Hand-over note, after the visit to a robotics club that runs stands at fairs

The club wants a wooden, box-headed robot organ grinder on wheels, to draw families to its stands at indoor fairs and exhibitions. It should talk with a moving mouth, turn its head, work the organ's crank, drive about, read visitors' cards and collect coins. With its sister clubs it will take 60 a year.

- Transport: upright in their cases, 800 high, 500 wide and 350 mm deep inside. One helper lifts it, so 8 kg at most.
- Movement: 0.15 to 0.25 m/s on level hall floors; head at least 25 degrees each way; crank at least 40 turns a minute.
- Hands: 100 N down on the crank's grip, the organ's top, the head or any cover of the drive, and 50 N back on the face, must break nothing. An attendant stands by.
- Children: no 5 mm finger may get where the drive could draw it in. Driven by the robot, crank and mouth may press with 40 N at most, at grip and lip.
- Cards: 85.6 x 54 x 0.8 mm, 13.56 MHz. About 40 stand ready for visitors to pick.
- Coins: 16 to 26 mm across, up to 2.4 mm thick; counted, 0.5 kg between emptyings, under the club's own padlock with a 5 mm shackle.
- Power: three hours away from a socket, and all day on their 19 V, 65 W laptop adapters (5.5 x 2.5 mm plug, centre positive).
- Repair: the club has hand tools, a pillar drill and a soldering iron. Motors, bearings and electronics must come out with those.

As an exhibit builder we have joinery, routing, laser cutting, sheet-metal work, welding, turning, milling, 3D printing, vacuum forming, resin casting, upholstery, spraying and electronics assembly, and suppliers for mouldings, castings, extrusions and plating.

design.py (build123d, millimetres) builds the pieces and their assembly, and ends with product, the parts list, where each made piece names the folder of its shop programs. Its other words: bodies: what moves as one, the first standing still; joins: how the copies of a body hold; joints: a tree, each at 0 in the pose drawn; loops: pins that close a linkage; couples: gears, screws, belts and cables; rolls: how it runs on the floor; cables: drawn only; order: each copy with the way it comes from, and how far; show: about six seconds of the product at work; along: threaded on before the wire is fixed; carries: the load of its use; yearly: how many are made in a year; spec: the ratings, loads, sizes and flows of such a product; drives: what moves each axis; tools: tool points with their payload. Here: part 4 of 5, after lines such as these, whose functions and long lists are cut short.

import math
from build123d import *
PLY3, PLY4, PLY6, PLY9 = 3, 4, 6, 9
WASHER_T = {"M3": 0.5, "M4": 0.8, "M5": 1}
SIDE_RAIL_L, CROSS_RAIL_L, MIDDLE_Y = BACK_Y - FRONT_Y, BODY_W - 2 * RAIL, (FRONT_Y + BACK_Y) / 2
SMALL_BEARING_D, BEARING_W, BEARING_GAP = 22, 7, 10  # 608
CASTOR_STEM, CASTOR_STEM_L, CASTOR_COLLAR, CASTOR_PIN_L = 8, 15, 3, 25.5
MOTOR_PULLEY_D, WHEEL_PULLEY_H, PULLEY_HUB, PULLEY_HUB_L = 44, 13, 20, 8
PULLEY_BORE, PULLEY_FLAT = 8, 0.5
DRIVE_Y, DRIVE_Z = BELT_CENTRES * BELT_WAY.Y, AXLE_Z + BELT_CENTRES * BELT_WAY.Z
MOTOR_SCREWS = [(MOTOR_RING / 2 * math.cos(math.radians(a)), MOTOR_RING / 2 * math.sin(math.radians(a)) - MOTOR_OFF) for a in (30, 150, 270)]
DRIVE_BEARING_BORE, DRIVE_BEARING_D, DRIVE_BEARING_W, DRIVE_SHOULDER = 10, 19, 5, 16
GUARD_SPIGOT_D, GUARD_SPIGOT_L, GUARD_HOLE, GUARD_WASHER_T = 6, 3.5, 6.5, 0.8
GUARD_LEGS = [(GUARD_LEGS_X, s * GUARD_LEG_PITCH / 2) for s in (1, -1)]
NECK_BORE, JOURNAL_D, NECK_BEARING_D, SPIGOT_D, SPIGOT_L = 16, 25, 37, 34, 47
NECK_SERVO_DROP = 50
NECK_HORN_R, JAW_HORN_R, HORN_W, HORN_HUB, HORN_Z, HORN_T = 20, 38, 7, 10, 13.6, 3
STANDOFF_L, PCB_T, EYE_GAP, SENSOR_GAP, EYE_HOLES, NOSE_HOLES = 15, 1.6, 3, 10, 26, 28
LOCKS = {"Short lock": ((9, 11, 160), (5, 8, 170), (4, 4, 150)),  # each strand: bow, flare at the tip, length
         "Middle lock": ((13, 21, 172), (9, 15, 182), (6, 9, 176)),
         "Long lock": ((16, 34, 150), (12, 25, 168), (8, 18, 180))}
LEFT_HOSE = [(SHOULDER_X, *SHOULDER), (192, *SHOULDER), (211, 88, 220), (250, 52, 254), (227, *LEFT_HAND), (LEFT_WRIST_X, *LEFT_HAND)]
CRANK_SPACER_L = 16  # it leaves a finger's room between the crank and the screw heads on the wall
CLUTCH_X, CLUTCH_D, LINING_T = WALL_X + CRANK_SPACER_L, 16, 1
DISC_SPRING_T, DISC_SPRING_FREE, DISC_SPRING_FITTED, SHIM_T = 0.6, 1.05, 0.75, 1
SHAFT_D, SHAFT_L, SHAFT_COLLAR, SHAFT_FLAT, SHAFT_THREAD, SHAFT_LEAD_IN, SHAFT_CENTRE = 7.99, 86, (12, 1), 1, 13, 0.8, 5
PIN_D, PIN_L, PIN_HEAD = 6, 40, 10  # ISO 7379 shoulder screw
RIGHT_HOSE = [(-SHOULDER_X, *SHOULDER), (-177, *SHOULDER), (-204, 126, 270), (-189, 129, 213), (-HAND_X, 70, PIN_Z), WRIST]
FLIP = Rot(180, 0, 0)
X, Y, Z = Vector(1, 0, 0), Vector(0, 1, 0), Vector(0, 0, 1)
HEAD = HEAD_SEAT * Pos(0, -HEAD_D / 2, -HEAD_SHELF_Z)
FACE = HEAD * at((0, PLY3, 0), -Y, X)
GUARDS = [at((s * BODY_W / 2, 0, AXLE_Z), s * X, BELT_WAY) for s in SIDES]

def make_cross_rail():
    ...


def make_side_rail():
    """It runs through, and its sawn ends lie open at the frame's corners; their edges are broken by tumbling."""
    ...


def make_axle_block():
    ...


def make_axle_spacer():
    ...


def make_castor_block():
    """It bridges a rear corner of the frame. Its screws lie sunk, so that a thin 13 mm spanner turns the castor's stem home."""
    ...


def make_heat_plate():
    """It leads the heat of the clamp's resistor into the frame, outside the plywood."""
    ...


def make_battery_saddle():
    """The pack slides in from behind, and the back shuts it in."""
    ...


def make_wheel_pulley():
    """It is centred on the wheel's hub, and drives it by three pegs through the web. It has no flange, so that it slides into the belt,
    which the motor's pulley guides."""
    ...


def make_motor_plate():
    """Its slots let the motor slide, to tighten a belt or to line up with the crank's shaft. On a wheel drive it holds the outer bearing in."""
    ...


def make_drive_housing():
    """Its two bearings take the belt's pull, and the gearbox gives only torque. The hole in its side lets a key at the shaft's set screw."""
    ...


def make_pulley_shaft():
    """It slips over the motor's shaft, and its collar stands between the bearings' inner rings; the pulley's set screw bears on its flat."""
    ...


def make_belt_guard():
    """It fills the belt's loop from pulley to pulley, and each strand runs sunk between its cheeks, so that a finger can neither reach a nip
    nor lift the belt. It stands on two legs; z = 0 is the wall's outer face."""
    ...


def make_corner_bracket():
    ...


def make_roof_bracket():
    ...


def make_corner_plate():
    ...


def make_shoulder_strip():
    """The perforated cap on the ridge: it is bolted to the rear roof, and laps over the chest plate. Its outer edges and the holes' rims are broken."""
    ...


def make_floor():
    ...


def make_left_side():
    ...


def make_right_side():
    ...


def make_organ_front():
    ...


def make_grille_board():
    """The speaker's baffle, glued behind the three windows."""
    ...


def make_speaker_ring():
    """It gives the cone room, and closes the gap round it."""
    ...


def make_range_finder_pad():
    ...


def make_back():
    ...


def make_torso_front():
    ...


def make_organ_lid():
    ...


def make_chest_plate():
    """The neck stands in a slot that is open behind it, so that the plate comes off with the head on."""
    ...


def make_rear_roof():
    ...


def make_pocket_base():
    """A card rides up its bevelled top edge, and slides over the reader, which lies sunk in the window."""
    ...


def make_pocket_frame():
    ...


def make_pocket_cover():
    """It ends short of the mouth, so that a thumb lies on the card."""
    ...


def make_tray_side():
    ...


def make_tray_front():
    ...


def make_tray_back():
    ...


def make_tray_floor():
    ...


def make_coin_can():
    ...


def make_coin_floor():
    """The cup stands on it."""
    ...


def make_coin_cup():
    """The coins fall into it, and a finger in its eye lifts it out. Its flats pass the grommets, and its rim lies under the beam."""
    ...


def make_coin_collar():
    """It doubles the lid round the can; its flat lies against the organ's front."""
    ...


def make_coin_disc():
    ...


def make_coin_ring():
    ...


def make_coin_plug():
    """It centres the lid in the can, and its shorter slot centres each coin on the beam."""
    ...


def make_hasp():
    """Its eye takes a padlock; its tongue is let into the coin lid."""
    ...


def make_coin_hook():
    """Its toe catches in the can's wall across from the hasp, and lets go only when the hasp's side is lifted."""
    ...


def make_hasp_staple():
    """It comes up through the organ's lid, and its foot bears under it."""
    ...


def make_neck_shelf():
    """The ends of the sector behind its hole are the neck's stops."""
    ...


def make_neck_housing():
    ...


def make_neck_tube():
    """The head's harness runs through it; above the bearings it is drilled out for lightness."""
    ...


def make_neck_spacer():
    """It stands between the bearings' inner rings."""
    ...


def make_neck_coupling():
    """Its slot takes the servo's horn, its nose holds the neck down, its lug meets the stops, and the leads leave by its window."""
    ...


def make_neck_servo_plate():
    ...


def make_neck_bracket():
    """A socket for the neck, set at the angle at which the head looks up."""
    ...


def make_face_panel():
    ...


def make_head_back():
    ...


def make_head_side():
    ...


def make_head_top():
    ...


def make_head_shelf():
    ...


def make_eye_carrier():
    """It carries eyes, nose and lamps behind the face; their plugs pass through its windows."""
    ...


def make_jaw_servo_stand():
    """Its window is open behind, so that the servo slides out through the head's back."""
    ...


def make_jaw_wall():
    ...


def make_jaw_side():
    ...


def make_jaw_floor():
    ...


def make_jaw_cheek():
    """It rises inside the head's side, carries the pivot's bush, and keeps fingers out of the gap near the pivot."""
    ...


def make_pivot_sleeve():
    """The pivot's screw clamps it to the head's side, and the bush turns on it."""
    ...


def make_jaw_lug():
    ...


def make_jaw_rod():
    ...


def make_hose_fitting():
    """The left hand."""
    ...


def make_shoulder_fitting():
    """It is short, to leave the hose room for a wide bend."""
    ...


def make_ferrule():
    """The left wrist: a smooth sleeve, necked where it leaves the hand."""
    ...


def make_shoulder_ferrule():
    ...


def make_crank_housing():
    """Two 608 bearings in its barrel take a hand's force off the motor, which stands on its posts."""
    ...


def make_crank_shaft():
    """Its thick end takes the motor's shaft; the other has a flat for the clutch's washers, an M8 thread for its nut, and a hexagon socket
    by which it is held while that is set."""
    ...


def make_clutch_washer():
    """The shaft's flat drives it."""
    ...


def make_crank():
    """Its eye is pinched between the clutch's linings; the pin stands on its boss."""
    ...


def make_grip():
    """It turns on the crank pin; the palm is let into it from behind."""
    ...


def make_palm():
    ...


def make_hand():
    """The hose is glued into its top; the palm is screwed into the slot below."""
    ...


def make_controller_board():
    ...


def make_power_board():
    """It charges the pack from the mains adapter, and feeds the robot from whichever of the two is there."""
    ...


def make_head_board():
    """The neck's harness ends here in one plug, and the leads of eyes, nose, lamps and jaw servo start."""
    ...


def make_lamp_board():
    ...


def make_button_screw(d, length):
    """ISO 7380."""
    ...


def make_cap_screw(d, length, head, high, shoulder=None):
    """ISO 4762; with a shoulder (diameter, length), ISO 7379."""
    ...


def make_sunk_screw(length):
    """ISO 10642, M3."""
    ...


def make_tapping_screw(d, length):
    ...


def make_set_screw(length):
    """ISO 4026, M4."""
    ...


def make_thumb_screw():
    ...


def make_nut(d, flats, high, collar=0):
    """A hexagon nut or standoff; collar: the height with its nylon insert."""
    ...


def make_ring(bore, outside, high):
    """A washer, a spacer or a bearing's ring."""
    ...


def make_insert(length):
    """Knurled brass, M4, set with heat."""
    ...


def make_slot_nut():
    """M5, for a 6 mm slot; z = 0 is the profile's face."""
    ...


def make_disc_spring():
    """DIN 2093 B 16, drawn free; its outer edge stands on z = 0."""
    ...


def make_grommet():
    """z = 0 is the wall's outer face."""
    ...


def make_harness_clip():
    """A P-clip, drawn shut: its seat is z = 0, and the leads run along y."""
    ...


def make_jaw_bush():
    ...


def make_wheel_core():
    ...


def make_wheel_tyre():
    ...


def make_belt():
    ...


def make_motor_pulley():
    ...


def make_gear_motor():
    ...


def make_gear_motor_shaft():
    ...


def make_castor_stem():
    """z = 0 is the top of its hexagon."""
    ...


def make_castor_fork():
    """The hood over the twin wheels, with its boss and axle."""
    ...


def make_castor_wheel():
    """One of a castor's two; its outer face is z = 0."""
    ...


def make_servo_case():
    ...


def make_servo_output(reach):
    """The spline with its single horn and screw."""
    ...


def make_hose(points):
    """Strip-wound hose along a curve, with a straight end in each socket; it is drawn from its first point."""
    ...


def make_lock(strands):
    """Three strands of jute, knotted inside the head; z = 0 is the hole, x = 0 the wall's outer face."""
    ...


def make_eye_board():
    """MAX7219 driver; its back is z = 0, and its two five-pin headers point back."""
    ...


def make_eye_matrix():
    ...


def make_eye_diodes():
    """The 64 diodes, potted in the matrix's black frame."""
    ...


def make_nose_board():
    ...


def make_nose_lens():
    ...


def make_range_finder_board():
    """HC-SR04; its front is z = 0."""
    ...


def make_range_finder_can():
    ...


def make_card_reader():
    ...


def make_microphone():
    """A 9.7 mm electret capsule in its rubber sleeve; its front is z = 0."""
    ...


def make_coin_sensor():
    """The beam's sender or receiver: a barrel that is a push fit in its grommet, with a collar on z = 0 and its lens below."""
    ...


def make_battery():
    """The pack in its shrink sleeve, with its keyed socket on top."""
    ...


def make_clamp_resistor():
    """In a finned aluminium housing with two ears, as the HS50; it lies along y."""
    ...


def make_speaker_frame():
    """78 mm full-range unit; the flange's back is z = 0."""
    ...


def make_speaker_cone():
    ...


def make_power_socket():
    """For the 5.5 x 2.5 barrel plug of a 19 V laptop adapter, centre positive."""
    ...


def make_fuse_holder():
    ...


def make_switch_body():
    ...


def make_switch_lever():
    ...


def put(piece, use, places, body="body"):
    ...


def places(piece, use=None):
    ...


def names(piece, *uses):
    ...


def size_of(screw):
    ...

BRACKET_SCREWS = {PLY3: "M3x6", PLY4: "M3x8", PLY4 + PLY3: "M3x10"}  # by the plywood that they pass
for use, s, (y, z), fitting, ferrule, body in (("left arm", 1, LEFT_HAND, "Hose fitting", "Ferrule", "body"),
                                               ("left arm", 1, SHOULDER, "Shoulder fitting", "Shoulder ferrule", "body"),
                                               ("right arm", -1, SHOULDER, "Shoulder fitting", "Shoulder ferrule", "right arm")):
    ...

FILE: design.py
# The belts' nip guards: each stands with two spigots in the wall, and its screws are driven from inside the organ
for side, guard in zip(("left", "right"), GUARDS):
    use = f"{side} guard"
    put("Belt guard", use, guard)
    put("Wide washer M3", use, [guard * Pos(u, v, -PLY4) * FLIP for u, v in GUARD_LEGS])
    put("Tapping screw 2.9x13", use, [washer * Pos(0, 0, GUARD_WASHER_T) for washer in places("Wide washer M3", use)])


if __name__ == "__main__":
    cross_rail = make_cross_rail()
    side_rail = make_side_rail()
    coin_can = make_coin_can()
    ferrule = make_ferrule()
    shoulder_ferrule = make_shoulder_ferrule()
    axle_block = make_axle_block()
    castor_block = make_castor_block()
    axle_spacer = make_axle_spacer()
    crank = make_crank()
    crank_shaft = make_crank_shaft()
    pulley_shaft = make_pulley_shaft()
    pivot_sleeve = make_pivot_sleeve()
    motor_plate = make_motor_plate()
    heat_plate = make_heat_plate()
    corner_bracket = make_corner_bracket()
    roof_bracket = make_roof_bracket()
    corner_plate = make_corner_plate()
    shoulder_strip = make_shoulder_strip()
    hasp = make_hasp()
    hasp_staple = make_hasp_staple()
    coin_hook = make_coin_hook()
    palm = make_palm()
    clutch_washer = make_clutch_washer()
    jaw_rod = make_jaw_rod()
    left_side = make_left_side()
    right_side = make_right_side()
    organ_front = make_organ_front()
    back = make_back()
    torso_front = make_torso_front()
    chest_plate = make_chest_plate()
    rear_roof = make_rear_roof()
    floor = make_floor()
    jaw_floor = make_jaw_floor()
    jaw_cheek = make_jaw_cheek()
    jaw_lug = make_jaw_lug()
    organ_lid = make_organ_lid()
    grille_board = make_grille_board()
    speaker_ring = make_speaker_ring()
    tray_floor = make_tray_floor()
    tray_side = make_tray_side()
    tray_front = make_tray_front()
    tray_back = make_tray_back()
    coin_floor = make_coin_floor()
    coin_collar = make_coin_collar()
    coin_plug = make_coin_plug()
    coin_ring = make_coin_ring()
    coin_disc = make_coin_disc()
    neck_shelf = make_neck_shelf()
    neck_servo_plate = make_neck_servo_plate()
    face_panel = make_face_panel()
    head_back = make_head_back()
    head_side = make_head_side()
    head_top = make_head_top()
    head_shelf = make_head_shelf()
    eye_carrier = make_eye_carrier()
    jaw_servo_stand = make_jaw_servo_stand()
    jaw_wall = make_jaw_wall()
    jaw_side = make_jaw_side()
    pocket_base = make_pocket_base()
    pocket_frame = make_pocket_frame()
    pocket_cover = make_pocket_cover()
    wheel_pulley = make_wheel_pulley()
    hose_fitting = make_hose_fitting()
    shoulder_fitting = make_shoulder_fitting()
    hand = make_hand()
    neck_housing = make_neck_housing()
    neck_coupling = make_neck_coupling()
    neck_bracket = make_neck_bracket()
    crank_housing = make_crank_housing()
    drive_housing = make_drive_housing()
    belt_guard = make_belt_guard()
    battery_saddle = make_battery_saddle()
    coin_cup = make_coin_cup()
    range_finder_pad = make_range_finder_pad()
    neck_tube = make_neck_tube()
    neck_spacer = make_neck_spacer()
    grip = make_grip()
    controller_board = make_controller_board()
    power_board = make_power_board()
    head_board = make_head_board()
    lamp_board = make_lamp_board()
    screw_m3x5 = make_button_screw(3, 5)
    screw_m3x6 = make_button_screw(3, 6)
    screw_m3x8 = make_button_screw(3, 8)
    screw_m3x10 = make_button_screw(3, 10)
    screw_m3x12 = make_button_screw(3, 12)
    screw_m3x20 = make_button_screw(3, 20)
    screw_m3x30 = make_button_screw(3, 30)
    screw_m4x10 = make_button_screw(4, 10)
    screw_m4x12 = make_button_screw(4, 12)
    screw_m4x14 = make_button_screw(4, 14)
    screw_m4x16 = make_button_screw(4, 16)
    screw_m4x20 = make_button_screw(4, 20)
    screw_m5x8 = make_button_screw(5, 8)
    screw_m5x10 = make_button_screw(5, 10)
    screw_m5x14 = make_button_screw(5, 14)
    screw_m5x30 = make_button_screw(5, 30)
    sunk_screw_m3x6 = make_sunk_screw(6)
    sunk_screw_m3x8 = make_sunk_screw(8)
    sunk_screw_m3x10 = make_sunk_screw(10)
    sunk_screw_m3x12 = make_sunk_screw(12)
    tapping_screw_2_2x6_5 = make_tapping_screw(2.2, 6.5)
    tapping_screw_2_2x9_5 = make_tapping_screw(2.2, 9.5)
    tapping_screw_2_2x16 = make_tapping_screw(2.2, 16)
    tapping_screw_2_9x9_5 = make_tapping_screw(2.9, 9.5)
    tapping_screw_2_9x13 = make_tapping_screw(2.9, 13)
    tapping_screw_4_2x16 = make_tapping_screw(4.2, 16)
    cap_screw_m5x16 = make_cap_screw(5, 16, 8.5, 5)
    cap_screw_m5x35 = make_cap_screw(5, 35, 8.5, 5)
    axle_bolt = make_cap_screw(8, 90, 13, 8)
    set_screw_m4x4 = make_set_screw(4)
    set_screw_m4x6 = make_set_screw(6)
    nut_m3 = make_nut(3, 5.5, 2.4)
    insert_m4x4 = make_insert(4)
    insert_m4x6 = make_insert(6)
    lock_nut_m3 = make_nut(3, 5.5, 2.4, 4)
    lock_nut_m4 = make_nut(4, 7, 3.2, 5)
    lock_nut_m8 = make_nut(8, 13, 6.8, 9.2)
    washer_m3 = make_ring(3.2, 7, WASHER_T["M3"])
    washer_m4 = make_ring(4.3, 9, WASHER_T["M4"])
    washer_m5 = make_ring(5.3, 10, WASHER_T["M5"])
    grip_washer = make_ring(6.4, 12, 1.6)
    wheel_bearing_inner = make_ring(8, 12.5, BEARING_W)
    wheel_bearing_outer = make_ring(12.6, SMALL_BEARING_D, BEARING_W)
    crank_bearing_inner = make_ring(8, 12.5, BEARING_W)
    crank_bearing_outer = make_ring(12.6, SMALL_BEARING_D, BEARING_W)
    drive_bearing_inner = make_ring(DRIVE_BEARING_BORE, 12.9, DRIVE_BEARING_W)
    drive_bearing_outer = make_ring(13, DRIVE_BEARING_D, DRIVE_BEARING_W)
    neck_bearing_inner = make_ring(JOURNAL_D, 28.8, BEARING_W)
    neck_bearing_outer = make_ring(28.9, NECK_BEARING_D, BEARING_W)
    wide_washer_m3 = make_ring(3.2, 9, GUARD_WASHER_T)
    wide_washer_m4 = make_ring(4.3, 12, 1)
    wide_washer_m5 = make_ring(5.3, 15, 1)
    peg_washer = make_ring(4.3, 16, 1.2)
    axle_washer = make_ring(8.1, 12, SHIM_T)
    clutch_lining = make_ring(8.3, CLUTCH_D, LINING_T)
    disc_spring = make_disc_spring()
    bearing_spacer = make_ring(8.1, 11, BEARING_GAP)
    crank_spacer = make_ring(8.1, 11, CRANK_SPACER_L)
    spacer_2_5x3 = make_ring(2.7, 5, EYE_GAP)
    spacer_2_5x10 = make_ring(2.7, 5, SENSOR_GAP)
    standoff_m3x15 = make_nut(3, 5.5, STANDOFF_L)
    standoff_m3x50 = make_nut(3, 5.5, NECK_SERVO_DROP)
    slot_nut = make_slot_nut()
    panel_nut = make_nut(12, 14, 2.5)
    thumb_screw = make_thumb_screw()
    crank_pin = make_cap_screw(5, PIN_L + 9.5, PIN_HEAD, 4.5, (PIN_D - 0.02, PIN_L))
    grommet = make_grommet()
    harness_clip = make_harness_clip()
    jaw_bush = make_jaw_bush()
    wheel_core = make_wheel_core()
    wheel_tyre = make_wheel_tyre()
    belt = make_belt()
    motor_pulley = make_motor_pulley()
    gear_motor = make_gear_motor()
    gear_motor_shaft = make_gear_motor_shaft()
    castor_stem = make_castor_stem()
    castor_fork = make_castor_fork()
    castor_wheel = make_castor_wheel()
    servo_case = make_servo_case()
    neck_servo_output = make_servo_output(NECK_HORN_R)
    jaw_servo_output = make_servo_output(JAW_HORN_R)
    left_hose = make_hose(LEFT_HOSE)
    right_hose = make_hose(RIGHT_HOSE)
    short_lock = make_lock(LOCKS["Short lock"])
    middle_lock = make_lock(LOCKS["Middle lock"])
    long_lock = make_lock(LOCKS["Long lock"])
    eye_board = make_eye_board()
    eye_matrix = make_eye_matrix()
    eye_diodes = make_eye_diodes()
    nose_board = make_nose_board()
    nose_lens = make_nose_lens()
    range_finder_board = make_range_finder_board()
    range_finder_can = make_range_finder_can()
    card_reader = make_card_reader()
    microphone = make_microphone()
    coin_sensor = make_coin_sensor()
    coin_sender = make_coin_sensor()
    speaker_frame = make_speaker_frame()
    speaker_cone = make_speaker_cone()
    battery = make_battery()
    clamp_resistor = make_clamp_resistor()
    power_socket = make_power_socket()
    fuse_holder = make_fuse_holder()
    inlet_fuse_holder = make_fuse_holder()
    switch_body = make_switch_body()
    switch_lever = make_switch_lever()
    assembly = Compound(children=[
        *[place * cross_rail for place in places("Cross rail")],  # Cross rail
        *[place * side_rail for place in places("Side rail")],  # Side rail
        *[place * coin_can for place in places("Coin can")],  # Coin can
        *[place * ferrule for place in places("Ferrule")],  # Ferrule
        *[place * shoulder_ferrule for place in places("Shoulder ferrule")],  # Shoulder ferrule
        *[place * axle_block for place in places("Axle block")],  # Axle block
        *[place * castor_block for place in places("Castor block")],  # Castor block
        *[place * axle_spacer for place in places("Axle spacer")],  # Axle spacer
        *[place * crank for place in places("Crank")],  # Crank
        *[place * crank_shaft for place in places("Crank shaft")],  # Crank shaft
        *[place * pulley_shaft for place in places("Pulley shaft")],  # Pulley shaft
        *[place * pivot_sleeve for place in places("Pivot sleeve")],  # Pivot sleeve
        *[place * motor_plate for place in places("Motor plate")],  # Motor plate
        *[place * heat_plate for place in places("Heat plate")],  # Heat plate
        *[place * corner_bracket for place in places("Corner bracket")],  # Corner bracket
        *[place * roof_bracket for place in places("Roof bracket")],  # Roof bracket
        *[place * corner_plate for place in places("Corner plate")],  # Corner plate
        *[place * shoulder_strip for place in places("Shoulder strip")],  # Shoulder strip
        *[place * hasp for place in places("Hasp")],  # Hasp
        *[place * hasp_staple for place in places("Hasp staple")],  # Hasp staple
        *[place * coin_hook for place in places("Coin hook")],  # Coin hook
        *[place * palm for place in places("Palm")],  # Palm
        *[place * clutch_washer for place in places("Clutch washer")],  # Clutch washer
        *[place * jaw_rod for place in places("Jaw rod")],  # Jaw rod
        *[place * left_side for place in places("Left side")],  # Left side
        *[place * right_side for place in places("Right side")],  # Right side
        *[place * organ_front for place in places("Organ front")],  # Organ front
        *[place * back for place in places("Back")],  # Back
        *[place * torso_front for place in places("Torso front")],  # Torso front
        *[place * chest_plate for place in places("Chest plate")],  # Chest plate
        *[place * rear_roof for place in places("Rear roof")],  # Rear roof
        *[place * floor for place in places("Floor")],  # Floor
        *[place * jaw_floor for place in places("Jaw floor")],  # Jaw floor
        *[place * jaw_cheek for place in places("Jaw cheek")],  # Jaw cheek
        *[place * jaw_lug for place in places("Jaw lug")],  # Jaw lug
        *[place * organ_lid for place in places("Organ lid")],  # Organ lid
        *[place * grille_board for place in places("Grille board")],  # Grille board
        *[place * speaker_ring for place in places("Speaker ring")],  # Speaker ring

        *[place * tray_floor for place in places("Tray floor")],  # Tray floor
        *[place * tray_side for place in places("Tray side")],  # Tray side
        *[place * tray_front for place in places("Tray front")],  # Tray front
        *[place * tray_back for place in places("Tray back")],  # Tray back
        *[place * coin_floor for place in places("Coin floor")],  # Coin floor
        *[place * coin_collar for place in places("Coin collar")],  # Coin collar
        *[place * coin_plug for place in places("Coin plug")],  # Coin plug
        *[place * coin_ring for place in places("Coin ring")],  # Coin ring
        *[place * coin_disc for place in places("Coin disc")],  # Coin disc
        *[place * neck_shelf for place in places("Neck shelf")],  # Neck shelf
        *[place * neck_servo_plate for place in places("Neck servo plate")],  # Neck servo plate
        *[place * face_panel for place in places("Face panel")],  # Face panel
        *[place * head_back for place in places("Head back")],  # Head back
        *[place * head_side for place in places("Head side")],  # Head side
        *[place * head_top for place in places("Head top")],  # Head top
        *[place * head_shelf for place in places("Head shelf")],  # Head shelf
        *[place * eye_carrier for place in places("Eye carrier")],  # Eye carrier
        *[place * jaw_servo_stand for place in places("Jaw servo stand")],  # Jaw servo stand
        *[place * jaw_wall for place in places("Jaw wall")],  # Jaw wall
        *[place * jaw_side for place in places("Jaw side")],  # Jaw side
        *[place * pocket_base for place in places("Pocket base")],  # Pocket base
        *[place * pocket_frame for place in places("Pocket frame")],  # Pocket frame
        *[place * pocket_cover for place in places("Pocket cover")],  # Pocket cover
        *[place * wheel_pulley for place in places("Wheel pulley")],  # Wheel pulley
        *[place * hose_fitting for place in places("Hose fitting")],  # Hose fitting
        *[place * shoulder_fitting for place in places("Shoulder fitting")],  # Shoulder fitting
        *[place * hand for place in places("Hand")],  # Hand
        *[place * neck_housing for place in places("Neck housing")],  # Neck housing
        *[place * neck_coupling for place in places("Neck coupling")],  # Neck coupling
        *[place * neck_bracket for place in places("Neck bracket")],  # Neck bracket
        *[place * crank_housing for place in places("Crank housing")],  # Crank housing
        *[place * drive_housing for place in places("Drive housing")],  # Drive housing
        *[place * belt_guard for place in places("Belt guard")],  # Belt guard
        *[place * battery_saddle for place in places("Battery saddle")],  # Battery saddle
        *[place * coin_cup for place in places("Coin cup")],  # Coin cup
        *[place * range_finder_pad for place in places("Range finder pad")],  # Range finder pad
        *[place * neck_tube for place in places("Neck tube")],  # Neck tube
        *[place * neck_spacer for place in places("Neck spacer")],  # Neck spacer
        *[place * grip for place in places("Grip")],  # Grip
        *[place * controller_board for place in places("Controller board")],  # Controller board
        *[place * power_board for place in places("Power board")],  # Power board
        *[place * head_board for place in places("Head board")],  # Head board
        *[place * lamp_board for place in places("Lamp board")],  # Lamp board
        *[place * screw_m3x5 for place in places("Screw M3x5")],  # Screw M3x5
        *[place * screw_m3x6 for place in places("Screw M3x6")],  # Screw M3x6
        *[place * screw_m3x8 for place in places("Screw M3x8")],  # Screw M3x8
        *[place * screw_m3x10 for place in places("Screw M3x10")],  # Screw M3x10
        *[place * screw_m3x12 for place in places("Screw M3x12")],  # Screw M3x12
        *[place * screw_m3x20 for place in places("Screw M3x20")],  # Screw M3x20
        *[place * screw_m3x30 for place in places("Screw M3x30")],  # Screw M3x30
        *[place * screw_m4x10 for place in places("Screw M4x10")],  # Screw M4x10
        *[place * screw_m4x12 for place in places("Screw M4x12")],  # Screw M4x12
        *[place * screw_m4x14 for place in places("Screw M4x14")],  # Screw M4x14
        *[place * screw_m4x16 for place in places("Screw M4x16")],  # Screw M4x16
        *[place * screw_m4x20 for place in places("Screw M4x20")],  # Screw M4x20
        *[place * screw_m5x8 for place in places("Screw M5x8")],  # Screw M5x8
        *[place * screw_m5x10 for place in places("Screw M5x10")],  # Screw M5x10
        *[place * screw_m5x14 for place in places("Screw M5x14")],  # Screw M5x14
        *[place * screw_m5x30 for place in places("Screw M5x30")],  # Screw M5x30
        *[place * sunk_screw_m3x6 for place in places("Sunk screw M3x6")],  # Sunk screw M3x6
        *[place * sunk_screw_m3x8 for place in places("Sunk screw M3x8")],  # Sunk screw M3x8
        *[place * sunk_screw_m3x10 for place in places("Sunk screw M3x10")],  # Sunk screw M3x10
        *[place * sunk_screw_m3x12 for place in places("Sunk screw M3x12")],  # Sunk screw M3x12
        *[place * tapping_screw_2_2x6_5 for place in places("Tapping screw 2.2x6.5")],  # Tapping screw 2.2x6.5
        *[place * tapping_screw_2_2x9_5 for place in places("Tapping screw 2.2x9.5")],  # Tapping screw 2.2x9.5
        *[place * tapping_screw_2_2x16 for place in places("Tapping screw 2.2x16")],  # Tapping screw 2.2x16
        *[place * tapping_screw_2_9x9_5 for place in places("Tapping screw 2.9x9.5")],  # Tapping screw 2.9x9.5
        *[place * tapping_screw_2_9x13 for place in places("Tapping screw 2.9x13")],  # Tapping screw 2.9x13
        *[place * tapping_screw_4_2x16 for place in places("Tapping screw 4.2x16")],  # Tapping screw 4.2x16
        *[place * cap_screw_m5x16 for place in places("Cap screw M5x16")],  # Cap screw M5x16
        *[place * cap_screw_m5x35 for place in places("Cap screw M5x35")],  # Cap screw M5x35
        *[place * axle_bolt for place in places("Axle bolt")],  # Axle bolt
        *[place * set_screw_m4x4 for place in places("Set screw M4x4")],  # Set screw M4x4
        *[place * set_screw_m4x6 for place in places("Set screw M4x6")],  # Set screw M4x6
        *[place * nut_m3 for place in places("Nut M3")],  # Nut M3
        *[place * insert_m4x4 for place in places("Insert M4x4")],  # Insert M4x4
        *[place * insert_m4x6 for place in places("Insert M4x6")],  # Insert M4x6
        *[place * lock_nut_m3 for place in places("Lock nut M3")],  # Lock nut M3
        *[place * lock_nut_m4 for place in places("Lock nut M4")],  # Lock nut M4
        *[place * lock_nut_m8 for place in places("Lock nut M8")],  # Lock nut M8
        *[place * washer_m3 for place in places("Washer M3")],  # Washer M3
        *[place * washer_m4 for place in places("Washer M4")],  # Washer M4
        *[place * washer_m5 for place in places("Washer M5")],  # Washer M5
        *[place * grip_washer for place in places("Grip washer")],  # Grip washer
        *[place * wheel_bearing_inner for place in places("Wheel bearing inner")],  # Wheel bearing inner
        *[place * wheel_bearing_outer for place in places("Wheel bearing outer")],  # Wheel bearing outer
        *[place * crank_bearing_inner for place in places("Crank bearing inner")],  # Crank bearing inner
        *[place * crank_bearing_outer for place in places("Crank bearing outer")],  # Crank bearing outer
        *[place * drive_bearing_inner for place in places("Drive bearing inner")],  # Drive bearing inner
        *[place * drive_bearing_outer for place in places("Drive bearing outer")],  # Drive bearing outer
        *[place * neck_bearing_inner for place in places("Neck bearing inner")],  # Neck bearing inner
        *[place * neck_bearing_outer for place in places("Neck bearing outer")],  # Neck bearing outer
        *[place * wide_washer_m3 for place in places("Wide washer M3")],  # Wide washer M3
        *[place * wide_washer_m4 for place in places("Wide washer M4")],  # Wide washer M4
        *[place * wide_washer_m5 for place in places("Wide washer M5")],  # Wide washer M5
        *[place * peg_washer for place in places("Peg washer")],  # Peg washer
        *[place * axle_washer for place in places("Axle washer")],  # Axle washer
        *[place * clutch_lining for place in places("Clutch lining")],  # Clutch lining
        *[place * disc_spring for place in places("Disc spring")],  # Disc spring
        *[place * bearing_spacer for place in places("Bearing spacer")],  # Bearing spacer
        *[place * crank_spacer for place in places("Crank spacer")],  # Crank spacer
        *[place * spacer_2_5x3 for place in places("Spacer 2.5x3")],  # Spacer 2.5x3
        *[place * spacer_2_5x10 for place in places("Spacer 2.5x10")],  # Spacer 2.5x10
        *[place * standoff_m3x15 for place in places("Standoff M3x15")],  # Standoff M3x15
        *[place * standoff_m3x50 for place in places("Standoff M3x50")],  # Standoff M3x50
        *[place * slot_nut for place in places("Slot nut")],  # Slot nut
        *[place * panel_nut for place in places("Panel nut")],  # Panel nut
        *[place * thumb_screw for place in places("Thumb screw")],  # Thumb screw
        *[place * crank_pin for place in places("Crank pin")],  # Crank pin
        *[place * grommet for place in places("Grommet")],  # Grommet
        *[place * harness_clip for place in places("Harness clip")],  # Harness clip
        *[place * jaw_bush for place in places("Jaw bush")],  # Jaw bush
        *[place * wheel_core for place in places("Wheel core")],  # Wheel core
        *[place * wheel_tyre for place in places("Wheel tyre")],  # Wheel tyre
        *[place * belt for place in places("Belt")],  # Belt
        *[place * motor_pulley for place in places("Motor pulley")],  # Motor pulley
        *[place * gear_motor for place in places("Gear motor")],  # Gear motor
        *[place * gear_motor_shaft for place in places("Gear motor shaft")],  # Gear motor shaft
        *[place * castor_stem for place in places("Castor stem")],  # Castor stem
        *[place * castor_fork for place in places("Castor fork")],  # Castor fork
        *[place * castor_wheel for place in places("Castor wheel")],  # Castor wheel
        *[place * servo_case for place in places("Servo case")],  # Servo case
        *[place * neck_servo_output for place in places("Neck servo output")],  # Neck servo output
        *[place * jaw_servo_output for place in places("Jaw servo output")],  # Jaw servo output
        *[place * left_hose for place in places("Left hose")],  # Left hose
        *[place * right_hose for place in places("Right hose")],  # Right hose
        *[place * short_lock for place in places("Short lock")],  # Short lock
        *[place * middle_lock for place in places("Middle lock")],  # Middle lock
        *[place * long_lock for place in places("Long lock")],  # Long lock
        *[place * eye_board for place in places("Eye board")],  # Eye board
        *[place * eye_matrix for place in places("Eye matrix")],  # Eye matrix
        *[place * eye_diodes for place in places("Eye diodes")],  # Eye diodes
        *[place * nose_board for place in places("Nose board")],  # Nose board
        *[place * nose_lens for place in places("Nose lens")],  # Nose lens
        *[place * range_finder_board for place in places("Range finder board")],  # Range finder board
        *[place * range_finder_can for place in places("Range finder can")],  # Range finder can
        *[place * card_reader for place in places("Card reader")],  # Card reader
        *[place * microphone for place in places("Microphone")],  # Microphone
        *[place * coin_sensor for place in places("Coin sensor")],  # Coin sensor
        *[place * coin_sender for place in places("Coin sender")],  # Coin sender
        *[place * speaker_frame for place in places("Speaker frame")],  # Speaker frame
        *[place * speaker_cone for place in places("Speaker cone")],  # Speaker cone
        *[place * battery for place in places("Battery")],  # Battery
        *[place * clamp_resistor for place in places("Clamp resistor")],  # Clamp resistor
        *[place * power_socket for place in places("Power socket")],  # Power socket
        *[place * fuse_holder for place in places("Fuse holder")],  # Fuse holder
        *[place * inlet_fuse_holder for place in places("Inlet fuse holder")],  # Inlet fuse holder
        *[place * switch_body for place in places("Switch body")],  # Switch body
        *[place * switch_lever for place in places("Switch lever")],  # Switch lever
    ])

# ---------------------------------------------------------------- the product

LIGHT, STAINED, PALE_STAIN, RED_STAIN, BLACK_STAIN = (f"{colour} varnished plywood"
                                                      for colour in ("#c59d6a", "#665247", "#96795f", "#74424a", "#2c322a"))
SCOOTER_WHEEL = "scooter wheel 120 x 24, polyurethane on nylon, for 608 bearings"
GEAR_MOTOR = "gear motor 37 mm, 12 V, 60 rpm, 0.5 N m, encoder"
SWIVEL_CASTOR = "swivel castor with twin 50 mm wheels and an M8 x 15 stem, 40 kg"
SERVO = "hobby servo standard 55 g, metal gears, 1 N m at 6 V, with a single horn"
EYE_MODULE = "LED matrix module 8 x 8, green, 32 mm, MAX7219, 5 V 0.3 A"
MOTION_SENSOR = "passive infrared motion sensor HC-SR501, 5 V"
RANGE_FINDER = "ultrasonic range finder HC-SR04, 5 V"
LOUDSPEAKER = "paper-cone loudspeaker 3 inch, square frame, 4 ohm, 10 W"
SERVO_CORES, FIVE_CORES = ("brown", "red", "orange"), ("red", "black", "green", "yellow", "blue")
TWO_CORES, THREE_CORES, FOUR_CORES = (FIVE_CORES[:count] for count in (2, 3, 4))
MAIN_SWITCH = "toggle switch M12, on-off, 12 V 15 A"


def made(folder, material, finish, **more):
    return {"folder": folder, "material": material, "finish": finish, **more}


def bought(name, material, finish, grams, **more):
    return {"bought": name, "material": material, "finish": finish, "grams": grams, **more}


def thread(d, pitch, start, end, x=0, y=0, male=False):
    return {"male": male, "d": d, "pitch": pitch, "from": [x, y, start], "to": [x, y, end]}


PIECES = {
    "Cross rail": made("cross_rail", "aluminium 6063-T6", "aluminium"),
    "Side rail": made("side_rail", "aluminium 6063-T6", "aluminium"),
    "Coin can": made("coin_can", "aluminium 6063-T6", "aluminium"),
    "Ferrule": made("ferrule", "aluminium 6061-T6", "aluminium"),
    "Shoulder ferrule": made("shoulder_ferrule", "aluminium 6061-T6", "aluminium"),
    "Axle block": made("axle_block", "aluminium 6061-T6", "black anodised aluminium"),
    "Castor block": made("castor_block", "aluminium 6061-T6", "black anodised aluminium"),
    "Axle spacer": made("axle_spacer", "aluminium 6061-T6", "black anodised aluminium"),
    "Crank": made("crank", "free-cutting steel 11SMnPb30", "blackened steel"),
    "Crank shaft": made("crank_shaft", "free-cutting steel 11SMnPb30", "blackened steel",
                        threads=[thread(8, 1.25, SHAFT_L, SHAFT_L - SHAFT_THREAD, male=True)]),
    "Pulley shaft": made("pulley_shaft", "free-cutting steel 11SMnPb30", "zinc steel"),
    "Pivot sleeve": made("pivot_sleeve", "stainless steel 303", "stainless steel"),
    "Motor plate": made("motor_plate", "aluminium 5052-H32", "aluminium"),
    "Heat plate": made("heat_plate", "aluminium 5052-H32", "aluminium"),
    "Corner bracket": made("corner_bracket", "steel DC01", "zinc steel"),
    "Roof bracket": made("roof_bracket", "steel DC01", "zinc steel"),
    "Corner plate": made("corner_plate", "steel DC01", "zinc steel"),
    "Shoulder strip": made("shoulder_strip", "galvanised steel DX51D", "zinc steel"),
    "Hasp": made("hasp", "stainless steel 304", "stainless steel"),
    "Hasp staple": made("hasp_staple", "stainless steel 304", "stainless steel"),
    "Coin hook": made("coin_hook", "stainless steel 304", "stainless steel"),
    "Palm": made("palm", "stainless steel 304", "stainless steel"),
    "Clutch washer": made("clutch_washer", "stainless steel 304", "stainless steel"),
    "Jaw rod": made("jaw_rod", "stainless steel 304", "stainless steel"),
    "Left side": made("left_side", "plywood", STAINED),
    "Right side": made("right_side", "plywood", STAINED),
    "Organ front": made("organ_front", "plywood", STAINED),
    "Back": made("back", "plywood", STAINED),
    "Torso front": made("torso_front", "plywood", STAINED),
    "Chest plate": made("chest_plate", "plywood", STAINED),
    "Rear roof": made("rear_roof", "plywood", STAINED),
    "Floor": made("floor", "plywood", STAINED),
    "Jaw floor": made("jaw_floor", "plywood", BLACK_STAIN),
    "Jaw cheek": made("jaw_cheek", "plywood", BLACK_STAIN),
    "Jaw lug": made("jaw_lug", "plywood", BLACK_STAIN),
    "Organ lid": made("organ_lid", "plywood", PALE_STAIN),
    "Grille board": made("grille_board", "plywood", RED_STAIN),
    "Speaker ring": made("speaker_ring", "plywood", LIGHT),
    "Tray floor": made("tray_floor", "plywood", LIGHT),
    "Tray side": made("tray_side", "plywood", LIGHT),
    "Tray front": made("tray_front", "plywood", LIGHT),
    "Tray back": made("tray_back", "plywood", LIGHT),
    "Coin floor": made("coin_floor", "plywood", LIGHT),
    "Coin collar": made("coin_collar", "plywood", LIGHT),
    "Coin plug": made("coin_plug", "plywood", LIGHT),
    "Coin ring": made("coin_ring", "plywood", LIGHT),
    "Coin disc": made("coin_disc", "plywood", LIGHT),
    "Neck shelf": made("neck_shelf", "plywood", LIGHT),
    "Neck servo plate": made("neck_servo_plate", "plywood", LIGHT),
    "Face panel": made("face_panel", "plywood", LIGHT),
    "Head back": made("head_back", "plywood", LIGHT),
    "Head side": made("head_side", "plywood", LIGHT),
    "Head top": made("head_top", "plywood", LIGHT),
    "Head shelf": made("head_shelf", "plywood", LIGHT),
    "Eye carrier": made("eye_carrier", "plywood", LIGHT),
    "Jaw servo stand": made("jaw_servo_stand", "plywood", LIGHT),
    "Jaw wall": made("jaw_wall", "plywood", LIGHT),
    "Jaw side": made("jaw_side", "plywood", LIGHT),
    "Pocket base": made("pocket_base", "PET", "frosted clear"),
    "Pocket frame": made("pocket_frame", "PET", "frosted clear"),
    "Pocket cover": made("pocket_cover", "PET", "frosted clear"),
    "Wheel pulley": made("wheel_pulley", "PETG", "black plastic"),
    "Hose fitting": made("hose_fitting", "PETG", "black plastic"),
    "Shoulder fitting": made("shoulder_fitting", "PETG", "black plastic"),
    "Hand": made("hand", "PETG", "black plastic"),
    "Neck housing": made("neck_housing", "PETG", "black plastic"),
    "Neck coupling": made("neck_coupling", "PETG", "black plastic"),
    "Neck bracket": made("neck_bracket", "PETG", "black plastic"),
    "Crank housing": made("crank_housing", "PETG", "black plastic"),
    "Drive housing": made("drive_housing", "PETG", "black plastic"),
    "Belt guard": made("belt_guard", "PETG", "black plastic"),
    "Battery saddle": made("battery_saddle", "PETG", "black plastic"),
    "Coin cup": made("coin_cup", "PETG", "black plastic"),
    "Range finder pad": made("range_finder_pad", "PETG", "black plastic"),
    "Neck tube": made("neck_tube", "acetal (POM)", "white plastic"),
    "Neck spacer": made("neck_spacer", "acetal (POM)", "white plastic"),
    "Grip": made("grip", "beech", "beech"),
    "Controller board": made("controller_board", "FR4", "green"),
    "Power board": made("power_board", "FR4", "green"),
    "Head board": made("head_board", "FR4", "green"),
    "Lamp board": made("lamp_board", "FR4", "green"),
    "Screw M3x5": {"bought": "ISO7380 M3x5", "finish": "zinc steel"},
    "Screw M3x6": {"bought": "ISO7380 M3x6", "finish": "zinc steel"},
    "Screw M3x8": {"bought": "ISO7380 M3x8", "finish": "zinc steel"},
    "Screw M3x10": {"bought": "ISO7380 M3x10", "finish": "zinc steel"},
    "Screw M3x12": {"bought": "ISO7380 M3x12", "finish": "zinc steel"},
    "Screw M3x20": {"bought": "ISO7380 M3x20", "finish": "zinc steel"},
    "Screw M3x30": {"bought": "ISO7380 M3x30", "finish": "zinc steel"},
    "Screw M4x10": {"bought": "ISO7380 M4x10", "finish": "zinc steel"},
    "Screw M4x12": {"bought": "ISO7380 M4x12", "finish": "zinc steel"},
    "Screw M4x14": {"bought": "ISO7380 M4x14", "finish": "zinc steel"},
    "Screw M4x16": {"bought": "ISO7380 M4x16", "finish": "zinc steel"},
    "Screw M4x20": {"bought": "ISO7380 M4x20", "finish": "zinc steel"},
    "Screw M5x8": {"bought": "ISO7380 M5x8", "finish": "zinc steel"},
    "Screw M5x10": {"bought": "ISO7380 M5x10", "finish": "zinc steel"},
    "Screw M5x14": {"bought": "ISO7380 M5x14", "finish": "zinc steel"},
    "Screw M5x30": {"bought": "ISO7380 M5x30", "finish": "zinc steel"},
    "Sunk screw M3x6": {"bought": "ISO10642 M3x6", "finish": "zinc steel"},
    "Sunk screw M3x8": {"bought": "ISO10642 M3x8", "finish": "zinc steel"},
    "Sunk screw M3x10": {"bought": "ISO10642 M3x10", "finish": "zinc steel"},
    "Sunk screw M3x12": {"bought": "ISO10642 M3x12", "finish": "zinc steel"},
    "Tapping screw 2.2x6.5": {"bought": "TAPPING 2.2x6.5"},
    "Tapping screw 2.2x9.5": {"bought": "TAPPING 2.2x9.5"},
    "Tapping screw 2.2x16": {"bought": "TAPPING 2.2x16"},
    "Tapping screw 2.9x9.5": {"bought": "TAPPING 2.9x9.5"},
    "Tapping screw 2.9x13": {"bought": "TAPPING 2.9x13"},
    "Tapping screw 4.2x16": {"bought": "TAPPING 4.2x16"},
    "Cap screw M5x16": {"bought": "ISO4762 M5x16", "finish": "zinc steel"},
    "Cap screw M5x35": {"bought": "ISO4762 M5x35", "finish": "zinc steel"},
    "Axle bolt": {"bought": "ISO4762 M8x90", "finish": "zinc steel"},
    "Set screw M4x4": {"bought": "ISO4026 M4x4"},
    "Set screw M4x6": {"bought": "ISO4026 M4x6"},
    "Nut M3": {"bought": "ISO4032 M3"},
    "Insert M4x4": {"bought": "INSERT M4x4"},
    "Insert M4x6": {"bought": "INSERT M4x6"},
    "Lock nut M3": {"bought": "ISO10511 M3"},
    "Lock nut M4": {"bought": "ISO10511 M4"},
    "Lock nut M8": {"bought": "ISO7040 M8"},
    "Washer M3": {"bought": "ISO7089 M3"},
    "Washer M4": {"bought": "ISO7089 M4"},
    "Washer M5": {"bought": "ISO7089 M5"},
    "Grip washer": {"bought": "NYLON M6"},
    "Wheel bearing inner": {"bought": "BEARING 608-2RS"},
    "Wheel bearing outer": {"bought": "BEARING 608-2RS"},
    "Crank bearing inner": {"bought": "BEARING 608-2RS"},
    "Crank bearing outer": {"bought": "BEARING 608-2RS"},
    "Drive bearing inner": {"bought": "BEARING 6800-2RS"},
    "Drive bearing outer": {"bought": "BEARING 6800-2RS"},
    "Neck bearing inner": {"bought": "BEARING 6805-2RS"},
    "Neck bearing outer": {"bought": "BEARING 6805-2RS"},
    "Wide washer M3": bought("large washer ISO 7093 M3 x 9", "steel", "zinc steel", 0.35),
    "Wide washer M4": bought("large washer ISO 7093 M4 x 12", "steel", "zinc steel", 0.8),
    "Wide washer M5": bought("large washer ISO 7093 M5 x 15", "steel", "zinc steel", 1.2),
    "Peg washer": bought("penny washer M4 x 16", "steel", "zinc steel", 1.5),
    "Axle washer": bought("narrow washer for 608 bearings, 8 x 12 x 1", "steel", "zinc steel", 0.5),
    "Clutch lining": bought("friction washer, vulcanised fibre, 8.3 x 16 x 1", "phenolic laminate", "#7a3b2a plastic", 0.2),
    "Disc spring": bought("disc spring DIN 2093 B, 16 x 8.2 x 0.6, 410 N", "spring steel 51CrV4", "blackened steel", 0.7, flexible=True),
    "Bearing spacer": bought("scooter bearing spacer 8 x 11 x 10", "aluminium", "aluminium", 1.2),
    "Crank spacer": bought("bearing spacer 8 x 11 x 16", "aluminium", "aluminium", 1.9),
    "Spacer 2.5x3": bought("round spacer M2.5 x 3, nylon", "pa6", "white plastic", 0.05),
    "Spacer 2.5x10": bought("round spacer M2.5 x 10, nylon", "pa6", "white plastic", 0.16),
    "Standoff M3x15": bought("hexagon standoff M3 x 15, female-female, brass", "brass", "brass", 2.6,
                             threads=[thread(3, 0.5, 0, STANDOFF_L / 2), thread(3, 0.5, STANDOFF_L, STANDOFF_L / 2)]),
    "Standoff M3x50": bought("hexagon standoff M3 x 50, female-female, brass", "brass", "brass", 10.4,
                             threads=[thread(3, 0.5, 0, 8), thread(3, 0.5, NECK_SERVO_DROP, NECK_SERVO_DROP - 8)]),
    "Slot nut": bought("slide-in slot nut M5 for 20 mm profile with a 6 mm slot", "steel", "zinc steel", 2.3, threads=[thread(5, 0.8, -0.5, -5)]),
    "Panel nut": bought("panel nut M12 x 1", "brass", "nickel", 1.2, threads=[thread(12, 1, 0, 2.5)]),
    "Thumb screw": bought("thumb screw M3 x 25 with a plastic knob", "steel", "black plastic", 2, threads=[thread(3, 0.5, 0, -25, male=True)]),
    "Crank pin": bought("shoulder screw ISO 7379 6 x 40, M5", "steel", "blackened steel", 13,
                        threads=[thread(5, 0.8, -PIN_L, -PIN_L - 9.5, male=True)]),
    "Grommet": bought("cable grommet for a 12 mm hole in 1.5 mm sheet, bore 8", "rubber", "black rubber", 0.95),
    "Harness clip": bought("nylon P-clip for a 6 mm bundle, 10 wide, M4", "pa6", "black plastic", 0.65),
    "Jaw bush": bought("flanged plain bush 6 x 8 x 4, plastic", "pa6", "dark grey plastic", 0.2),
    "Wheel core": bought(SCOOTER_WHEEL, "pa6", "black plastic", 50),
    "Wheel tyre": bought(SCOOTER_WHEEL, "polyurethane", "#22262a plastic", 110),
    "Belt": bought("timing belt HTD 5M, 9 wide, endless, 450 long, 90 teeth", "rubber", "black rubber", 14, flexible=True),
    "Motor pulley": bought("timing pulley HTD 5M, 24 teeth, bore 8, with a hub", "aluminium", "black anodised aluminium", 41,
                           threads=[{"male": False, "d": 4, "pitch": 0.7, "from": [0, PULLEY_HUB / 2, -PULLEY_HUB_L / 2],
                                     "to": [0, PULLEY_BORE / 2, -PULLEY_HUB_L / 2]}]),
    "Gear motor": bought(GEAR_MOTOR, "steel", "zinc steel", 170, threads=[thread(3, 0.5, 0, -3.6, x, y) for x, y in MOTOR_SCREWS]),
    "Gear motor shaft": bought(GEAR_MOTOR, "steel", "steel", 7),
    "Castor stem": bought(SWIVEL_CASTOR, "steel", "zinc steel", 18.1, threads=[thread(CASTOR_STEM, 1.25, 0, CASTOR_STEM_L, male=True)]),
    "Castor fork": bought(SWIVEL_CASTOR, "pa6", "black plastic", 27.6),
    "Castor wheel": bought(SWIVEL_CASTOR, "pa6", "black plastic", 17.3),
    "Servo case": bought(SERVO, "pa6", "black plastic", 54),
    "Neck servo output": bought(SERVO, "aluminium", "aluminium", 4),
    "Jaw servo output": bought(SERVO, "aluminium", "aluminium", 5),
    "Left hose": bought("strip-wound metal hose 12 x 9.5, bend radius 40, the longer length", "stainless steel", "chrome", 44, flexible=True),
    "Right hose": bought("strip-wound metal hose 12 x 9.5, bend radius 40, the shorter length", "stainless steel", "chrome", 41, flexible=True),
    "Short lock": bought("jute twine 2.5 mm, three short strands, knotted", "jute twine", "#a8875a", 1.5, flexible=True),
    "Middle lock": bought("jute twine 2.5 mm, three middle strands, knotted", "jute twine", "#a8875a", 1.5, flexible=True),
    "Long lock": bought("jute twine 2.5 mm, three long strands, knotted", "jute twine", "#a8875a", 1.5, flexible=True),
    "Eye board": bought(EYE_MODULE, "FR4", "blue", 5),
    "Eye matrix": bought(EYE_MODULE, "plastic", "black plastic", 3),
    "Eye diodes": bought(EYE_MODULE, "epoxy", "#7dffb0 plastic", 6),
    "Nose board": bought(MOTION_SENSOR, "FR4", "green", 5),
    "Nose lens": bought(MOTION_SENSOR, "HDPE", "#dfe6e8 plastic", 1),
    "Range finder board": bought(RANGE_FINDER, "FR4", "blue", 4),
    "Range finder can": bought(RANGE_FINDER, "aluminium", "aluminium", 2.2, inside="black"),
    "Card reader": bought("chip card reader module 13.56 MHz, I2C, 5 V 0.1 A", "FR4", "white", 8),
    "Microphone": bought("electret microphone capsule 9.7 mm in a rubber sleeve, 2 V", "rubber", "black rubber", 1.2),
    "Coin sensor": bought("infrared beam receiver, 8 mm barrel, open collector, dark-on, 5 V 0.01 A", "ABS", "black plastic", 1.5),
    "Coin sender": bought("infrared beam sender, 8 mm barrel, 5 V 0.02 A", "ABS", "black plastic", 1.5),
    "Speaker frame": bought(LOUDSPEAKER, "steel", "zinc steel", 175),
    "Speaker cone": bought(LOUDSPEAKER, "paper", "black paper", 3, flexible=True),
    "Battery": bought("lithium-ion battery pack 3S2P, 11.1 V 5.2 Ah, 10 A, with protection board, balancer, thermistor and XT30 (2+2) socket",
                      "PVC", "blue plastic", 300),
    "Clamp resistor": bought("wirewound resistor in an aluminium housing, 10 ohm, 50 W", "aluminium", "gold anodised aluminium", 30),
    "Power socket": bought("two-pole DC barrel socket M12, 5.5 x 2.5, 24 V 5 A", "pa6", "black plastic", 3, threads=[thread(12, 1, 0, -14, male=True)]),
    "Fuse holder": bought("panel fuse holder M12 with a 5 x 20 fuse, 6.3 A slow", "bakelite", "black plastic", 6,
                          threads=[thread(12, 1, 0, -12, male=True)]),
    "Inlet fuse holder": bought("panel fuse holder M12 with a 5 x 20 fuse, 4 A slow", "bakelite", "black plastic", 6,
                                threads=[thread(12, 1, 0, -12, male=True)]),
    "Switch body": bought(MAIN_SWITCH, "bakelite", "black plastic", 21, threads=[thread(12, 1, -PLY4, 8, male=True)]),
    "Switch lever": bought(MAIN_SWITCH, "brass", "nickel", 3.8),
}


def point(place, x=0, y=0, z=0):
    return [round(v, 4) for v in (place * Pos(x, y, z)).position]


def heading(place, way=Z):
    return [round(v, 6) for v in (place * Pos(way)).position - place.position]


def fit(piece, *uses, way=Z, travel=40, side=0, **more):
    """Steps that bring copies in along their own axis; side picks those on the left (1) or right (-1)."""
    ways = {}
    for name, place in zip(names(piece), places(piece)):
        if name in names(piece, *uses) and side * place.position.X >= 0:
            ways.setdefault(tuple(heading(place, way)), []).append(name)
    return [{"put": copies, "from": list(way), "travel": travel, **more} for way, copies in ways.items()]


def bring(copies, way, travel):
    return {"put": copies, "from": list(way), "travel": travel}


def lead_in(copies, *moves):
    """Copies that go round a corner; the moves run from their place outward."""
    return {"put": copies, "path": [list(move) for move in moves]}


def unit(name, steps, way, travel):
    """A group that is built aside, and brought in as one."""
    return [{"group": name, "steps": steps}, bring([f"@{name}"], way, travel)]


def joined(first, second, how="glue"):
    return [[a, b, how] for a in first for b in second]


def rings(bearing, use):
    return names(f"{bearing} inner", use) + names(f"{bearing} outer", use)


def washer_steps(screw, use):
    return fit(f"Washer {size_of(screw)}", f"{use} heads", travel=20) + fit(screw, use, travel=32)


def nut_steps(size, use, kind="Lock nut"):
    return fit(f"Washer {size}", use, travel=12) + fit(f"{kind} {size}", use, travel=12)


def reach_steps(piece, use, travel, way_in):
    """Copies that are brought in through an opening first, and then along their own axis; way_in gives that first move for each place."""
    return [lead_in([name], travel * Vector(heading(place)), way_in(place)) for name, place in zip(names(piece, use), places(piece, use))]


def bolt_steps(screw, use, kind="Lock nut"):
    return fit(screw, use, travel=25) + nut_steps(size_of(screw), use, kind)


def motor_unit(use):
    return names("Gear motor", use) + names("Gear motor shaft", use)


def board_steps(piece, use):
    return [*fit("Standoff M3x15", use), *fit("Screw M3x8", use), *fit(piece), *fit("Screw M3x6", use)]


def drive_steps(side, out):
    """The motor centres itself by its shaft before its screws are tightened."""
    spindle = [{"put": names("Pulley shaft", side)}, bring(rings("Drive bearing", f"{side} inner"), -out, 10),
               bring(rings("Drive bearing", f"{side} outer"), out, 45)]
    return [{"put": names("Drive housing", side)}, *unit(f"{side} pulley shaft", spindle, out, 25), *fit("Motor plate", side),
            bring(motor_unit(side), -out, 30), *fit("Screw M3x30", side), *fit("Set screw M4x4", side, travel=15)]


def bracket_steps(wall, side, *uses):
    return [step for use in uses for step in fit("Corner bracket", use, way=X, side=side) + fit(f"Screw {BRACKET_SCREWS[wall]}", use, side=side)]


def side_steps(side, s):
    arm = f"{side} arm"
    return [{"put": [f"{side.capitalize()} side-1"]}, *bracket_steps(PLY4, s, "front", "back", "lid", "rear roof"),
            *fit("Ferrule", arm), *fit("Hose fitting", arm), *fit("Shoulder ferrule", arm), *fit("Shoulder fitting", arm),
            *fit("Tapping screw 2.9x13", arm)]


def wheel_steps(side, s):
    """The belt is laid in the guard's grooves. The motor hangs low on its loose screws while the wheel's pulley slides into the belt; then it is
    drawn up until the belt gives 3 mm under 3 N, which is 33 N a strand, and its nuts go on. The guard is set even about the wheel's pulley
    before its screws are tightened."""
    out, guard = s * X, f"{side} guard"
    steps = [{"put": names("Wheel core", side) + names("Wheel tyre", side)}, bring(rings("Wheel bearing", f"{side} inner"), -out, 30),
             *fit("Bearing spacer", side),
             bring(rings("Wheel bearing", f"{side} outer"), out, 30), *fit("Wheel pulley", side, way=-Z), *fit("Peg washer", side),
             *fit("Tapping screw 4.2x16", side)]
    return [*unit(f"{side} motor", drive_steps(side, out), out, 110), *washer_steps("Screw M4x16", side),
            *fit("Motor pulley", side), *fit("Set screw M4x6", side, travel=25), *fit("Belt guard", guard),
            *[step for piece in ("Wide washer M3", "Tapping screw 2.9x13") for step in reach_steps(piece, guard, 36, lambda _: 160 * Y)],
            *fit("Axle bolt", side, travel=95), *fit("Axle spacer", side, travel=80),
            {"put": names("Belt", side), "in_place": "wound"}, *unit(f"{side} wheel", steps, out, 70), *fit("Axle washer", side),
            *fit("Lock nut M8", side),
            *[step for piece in ("Washer M4", "Lock nut M4")
              for step in reach_steps(piece, side, 16, lambda place: 120 * Y if place.position.Y > DRIVE_Y else 150 * Z)]]


def servo_steps(use, way, travel):
    """The servo and its bolts all come from one side, but if that is from above, each bolt, washer and nut comes along its own axis."""
    bolts = (("Washer M3", f"{use} heads", 8), ("Screw M3x12", use, 16), ("Washer M3", use, 8), ("Lock nut M3", use, 8))
    return [bring(names("Servo case", use) + names(f"{use.capitalize()} output"), way, travel),
            *[step for piece, job, reach in bolts
              for step in (fit(piece, job) if way == Z else reach_steps(piece, job, reach, lambda _: travel * way))]]


def castor_steps(side, s):
    castor = [name for piece in ("Castor stem", "Castor fork", "Castor wheel") for name in names(piece, side)]
    return [*fit("Castor block", side, way=-Z), *fit("Cap screw M5x16", side=s), bring(castor, -Z, 30)]


def head_side_steps(side, s):
    steps = [{"put": names("Head side", side)}, *bracket_steps(PLY3, s, "face", "head back"),
             *[{"put": names(lock, side), "in_place": "threaded"} for lock in LOCKS]]
    return unit(f"{side} head side", steps, s * X, 60)


def pivot_steps(side):
    use = f"{side} pivot"
    return [bring(names("Wide washer M4", use), heading(HEAD, Y), 40), *fit("Pivot sleeve", use, way=-Z, travel=12), *bolt_steps("Screw M4x16", use)]


FRAME_STEPS = [
    {"put": ["Side rail-2"]}, bring(names("Cross rail"), X, 30), *fit("Wide washer M5", "right"), *fit("Screw M5x30", "right"),
    bring(names("Slot nut", "rear"), X, CROSS_RAIL_L),
    bring(["Side rail-1"], X, 30), *fit("Wide washer M5", "left"), *fit("Screw M5x30", "left"), bring(names("Slot nut", "sides"), Y, SIDE_RAIL_L),
    *fit("Axle block", way=-Z), *fit("Cap screw M5x35"), *castor_steps("left", 1), *castor_steps("right", -1),
    *unit("clamp", [{"put": ["Heat plate-1"]}, *fit("Clamp resistor"), *bolt_steps("Screw M3x10", "clamp")], -Z, 30), *washer_steps("Screw M5x8", "clamp"),
    *unit("floor", [{"put": ["Floor-1"]}, bring(names("Corner bracket", "base"), Z, 30), *fit("Sunk screw M3x8", "base"),
                    *board_steps("Controller board", "controller")], Z, 40),
    *washer_steps("Screw M5x10", "floor"), *fit("Battery saddle"), *washer_steps("Screw M5x14", "battery")]
CRANK_STEPS = [
    {"put": ["Crank housing-1"]}, *fit("Insert M4x6", "crank"), bring(rings("Crank bearing", "outer"), -X, 20), *fit("Bearing spacer", "barrel"),
    bring(rings("Crank bearing", "inner"), X, 40),
    bring(["Crank shaft-1"], X, 90), *unit("crank motor", [{"put": motor_unit("crank")}, *fit("Motor plate", "crank"), *fit("Screw M3x5")], X, 90),
    *washer_steps("Screw M4x10", "crank motor"), *fit("Set screw M4x6", "crank shaft")]
LEVER_WAY = Vector(heading(places("Switch lever")[0]))
RIGHT_SIDE_STEPS = [
    *side_steps("right", -1), *unit("crank drive", CRANK_STEPS, X, 60), *washer_steps("Screw M4x10", "crank wall"),
    *fit("Power socket"), *fit("Fuse holder"), *fit("Inlet fuse holder"), *fit("Panel nut", "power"),
    lead_in(["Switch body-1", "Switch lever-1"], 13 * X, -30 * LEVER_WAY), lead_in(names("Panel nut", "switch"), -9 * X, 30 * LEVER_WAY),
    *board_steps("Power board", "supply")]

# The harness is laid through the tube, and then through the window of the loose coupling, before that goes on
NECK_STEPS = [
    {"put": ["Neck housing-1"]}, bring(rings("Neck bearing", "lower"), -Z, 20), *fit("Neck spacer"), bring(rings("Neck bearing", "upper"), Z, 20),
    *fit("Neck shelf", way=-Z),
    *washer_steps("Screw M3x20", "neck housing"), *fit("Washer M3", "neck shelf", way=-Z), *fit("Standoff M3x50", way=-Z),
    *unit("neck tube", [{"put": ["Neck tube-1"]}, *fit("Insert M4x4")], Z, 80), *fit("Neck coupling", way=-Z, travel=60),
    *fit("Screw M4x10", "coupling"),
    *unit("neck servo", [{"put": ["Neck servo plate-1"]}, *servo_steps("neck servo", Z, 30)], -Z, 40), *fit("Screw M3x10", "neck")]
FRONT_STEPS = [
    {"put": ["Organ front-1"]},
    *unit("speaker", [{"put": ["Grille board-1"]}, *fit("Speaker ring", way=-Z), bring(["Speaker frame-1", "Speaker cone-1"], Y, 30),
                      *fit("Tapping screw 2.9x9.5")], Y, 30),
    *fit("Range finder pad", way=-Z), bring(["Range finder board-1", *names("Range finder can")], Y, 30), *fit("Tapping screw 2.2x6.5"),
    *fit("Corner plate", way=-Z), *fit("Wide washer M4", "corner fronts"), *bolt_steps("Screw M4x12", "corner fronts")]
CORNER_STEPS = [
    *fit("Screw M4x12", "corner sides"),
    *[step for piece in ("Washer M4", "Lock nut M4") for step in reach_steps(piece, "corner sides", 30, lambda _: 150 * Z)]]
LID_STEPS = [
    {"put": ["Organ lid-1"]}, *fit("Coin collar", way=-Z), bring(["Hasp staple-1"], -Z, 30),
    *unit("coin can", [{"put": ["Coin can-1"]}, *fit("Coin floor", way=-Z)], Z, 100),
    *fit("Grommet", travel=8), *fit("Coin sender", travel=10), *fit("Coin sensor", travel=10),
    *unit("tray", [{"put": ["Tray floor-1"]}, bring(names("Tray side", "right"), -X, 20), bring(["Tray front-1", "Tray back-1"], X, 20),
                   bring(names("Tray side", "left"), X, 20)], Z, 30)]
COIN_LID_STEPS = [
    {"put": ["Coin plug-1"]}, bring(["Coin hook-1"], -X, 30), *fit("Coin ring"), bring(["Hasp-1"], X, 30), *fit("Coin disc")]
CHEST_STEPS = [
    {"put": ["Chest plate-1"]}, *fit("Roof bracket", "chest"), *fit("Sunk screw M3x8", "chest"), *fit("Microphone"), *fit("Card reader"),
    *fit("Pocket base"), *fit("Pocket frame"),
    *bolt_steps("Sunk screw M3x12", "pocket", "Nut"), *fit("Pocket cover")]
REAR_ROOF_STEPS = [{"put": ["Shoulder strip-1"]}, *fit("Rear roof", way=-Y), *bolt_steps("Screw M3x10", "ridge")]
JAW_STEPS = [
    {"put": ["Jaw floor-1"]}, *fit("Jaw cheek", way=Y), *fit("Jaw lug", way=Y), *fit("Jaw bush"), *fit("Jaw side"), *fit("Jaw wall")]
FACE_STEPS = [
    {"put": ["Eye carrier-1"]}, *fit("Standoff M3x15", "carrier"), *fit("Screw M3x10", "carrier"), *fit("Spacer 2.5x3", "eyes"), *fit("Eye board"),
    *fit("Tapping screw 2.2x9.5", "eyes"),
    *[bring(list(eye), heading(FACE), 20) for eye in zip(names("Eye matrix"), names("Eye diodes"))], *fit("Spacer 2.5x10"),
    bring(["Nose board-1", "Nose lens-1"], heading(FACE), 30),
    *fit("Lamp board"), *fit("Tapping screw 2.2x16"), *fit("Face panel"), *fit("Sunk screw M3x8", "carrier")]
ROD_NUTS = names("Lock nut M3", "rod")
HEAD_UP, HEAD_REAR = Vector(heading(HEAD)), Vector(heading(HEAD, Y))
# The head's box is glued up first; the jaw servo goes in, and comes out again, through the open back
HEAD_STEPS = [
    {"put": ["Head shelf-1"]}, *fit("Neck bracket", way=-Z), *washer_steps("Screw M4x20", "neck bracket"), *nut_steps("M4", "neck bracket"),
    *fit("Spacer 2.5x3", "junction"), *fit("Head board"), *fit("Tapping screw 2.2x9.5", "junction"), *fit("Jaw servo stand", way=Y),
    *head_side_steps("right", -1), *head_side_steps("left", 1), *fit("Head top"),
    *unit("jaw", JAW_STEPS, -HEAD_UP, 80), *pivot_steps("right"), *pivot_steps("left"), *servo_steps("jaw servo", HEAD_REAR, 110),
    lead_in(["Jaw rod-1"], 11 * X, 74 * HEAD_UP, -17 * HEAD_REAR, -30 * X, -70 * HEAD_REAR),
    lead_in(ROD_NUTS[:1], -7 * X, 42 * HEAD_UP, -90 * Y), lead_in(ROD_NUTS[1:], -7 * X, -90 * Y),
    *unit("face", FACE_STEPS, heading(FACE), 50), *fit("Sunk screw M3x6", "face")]
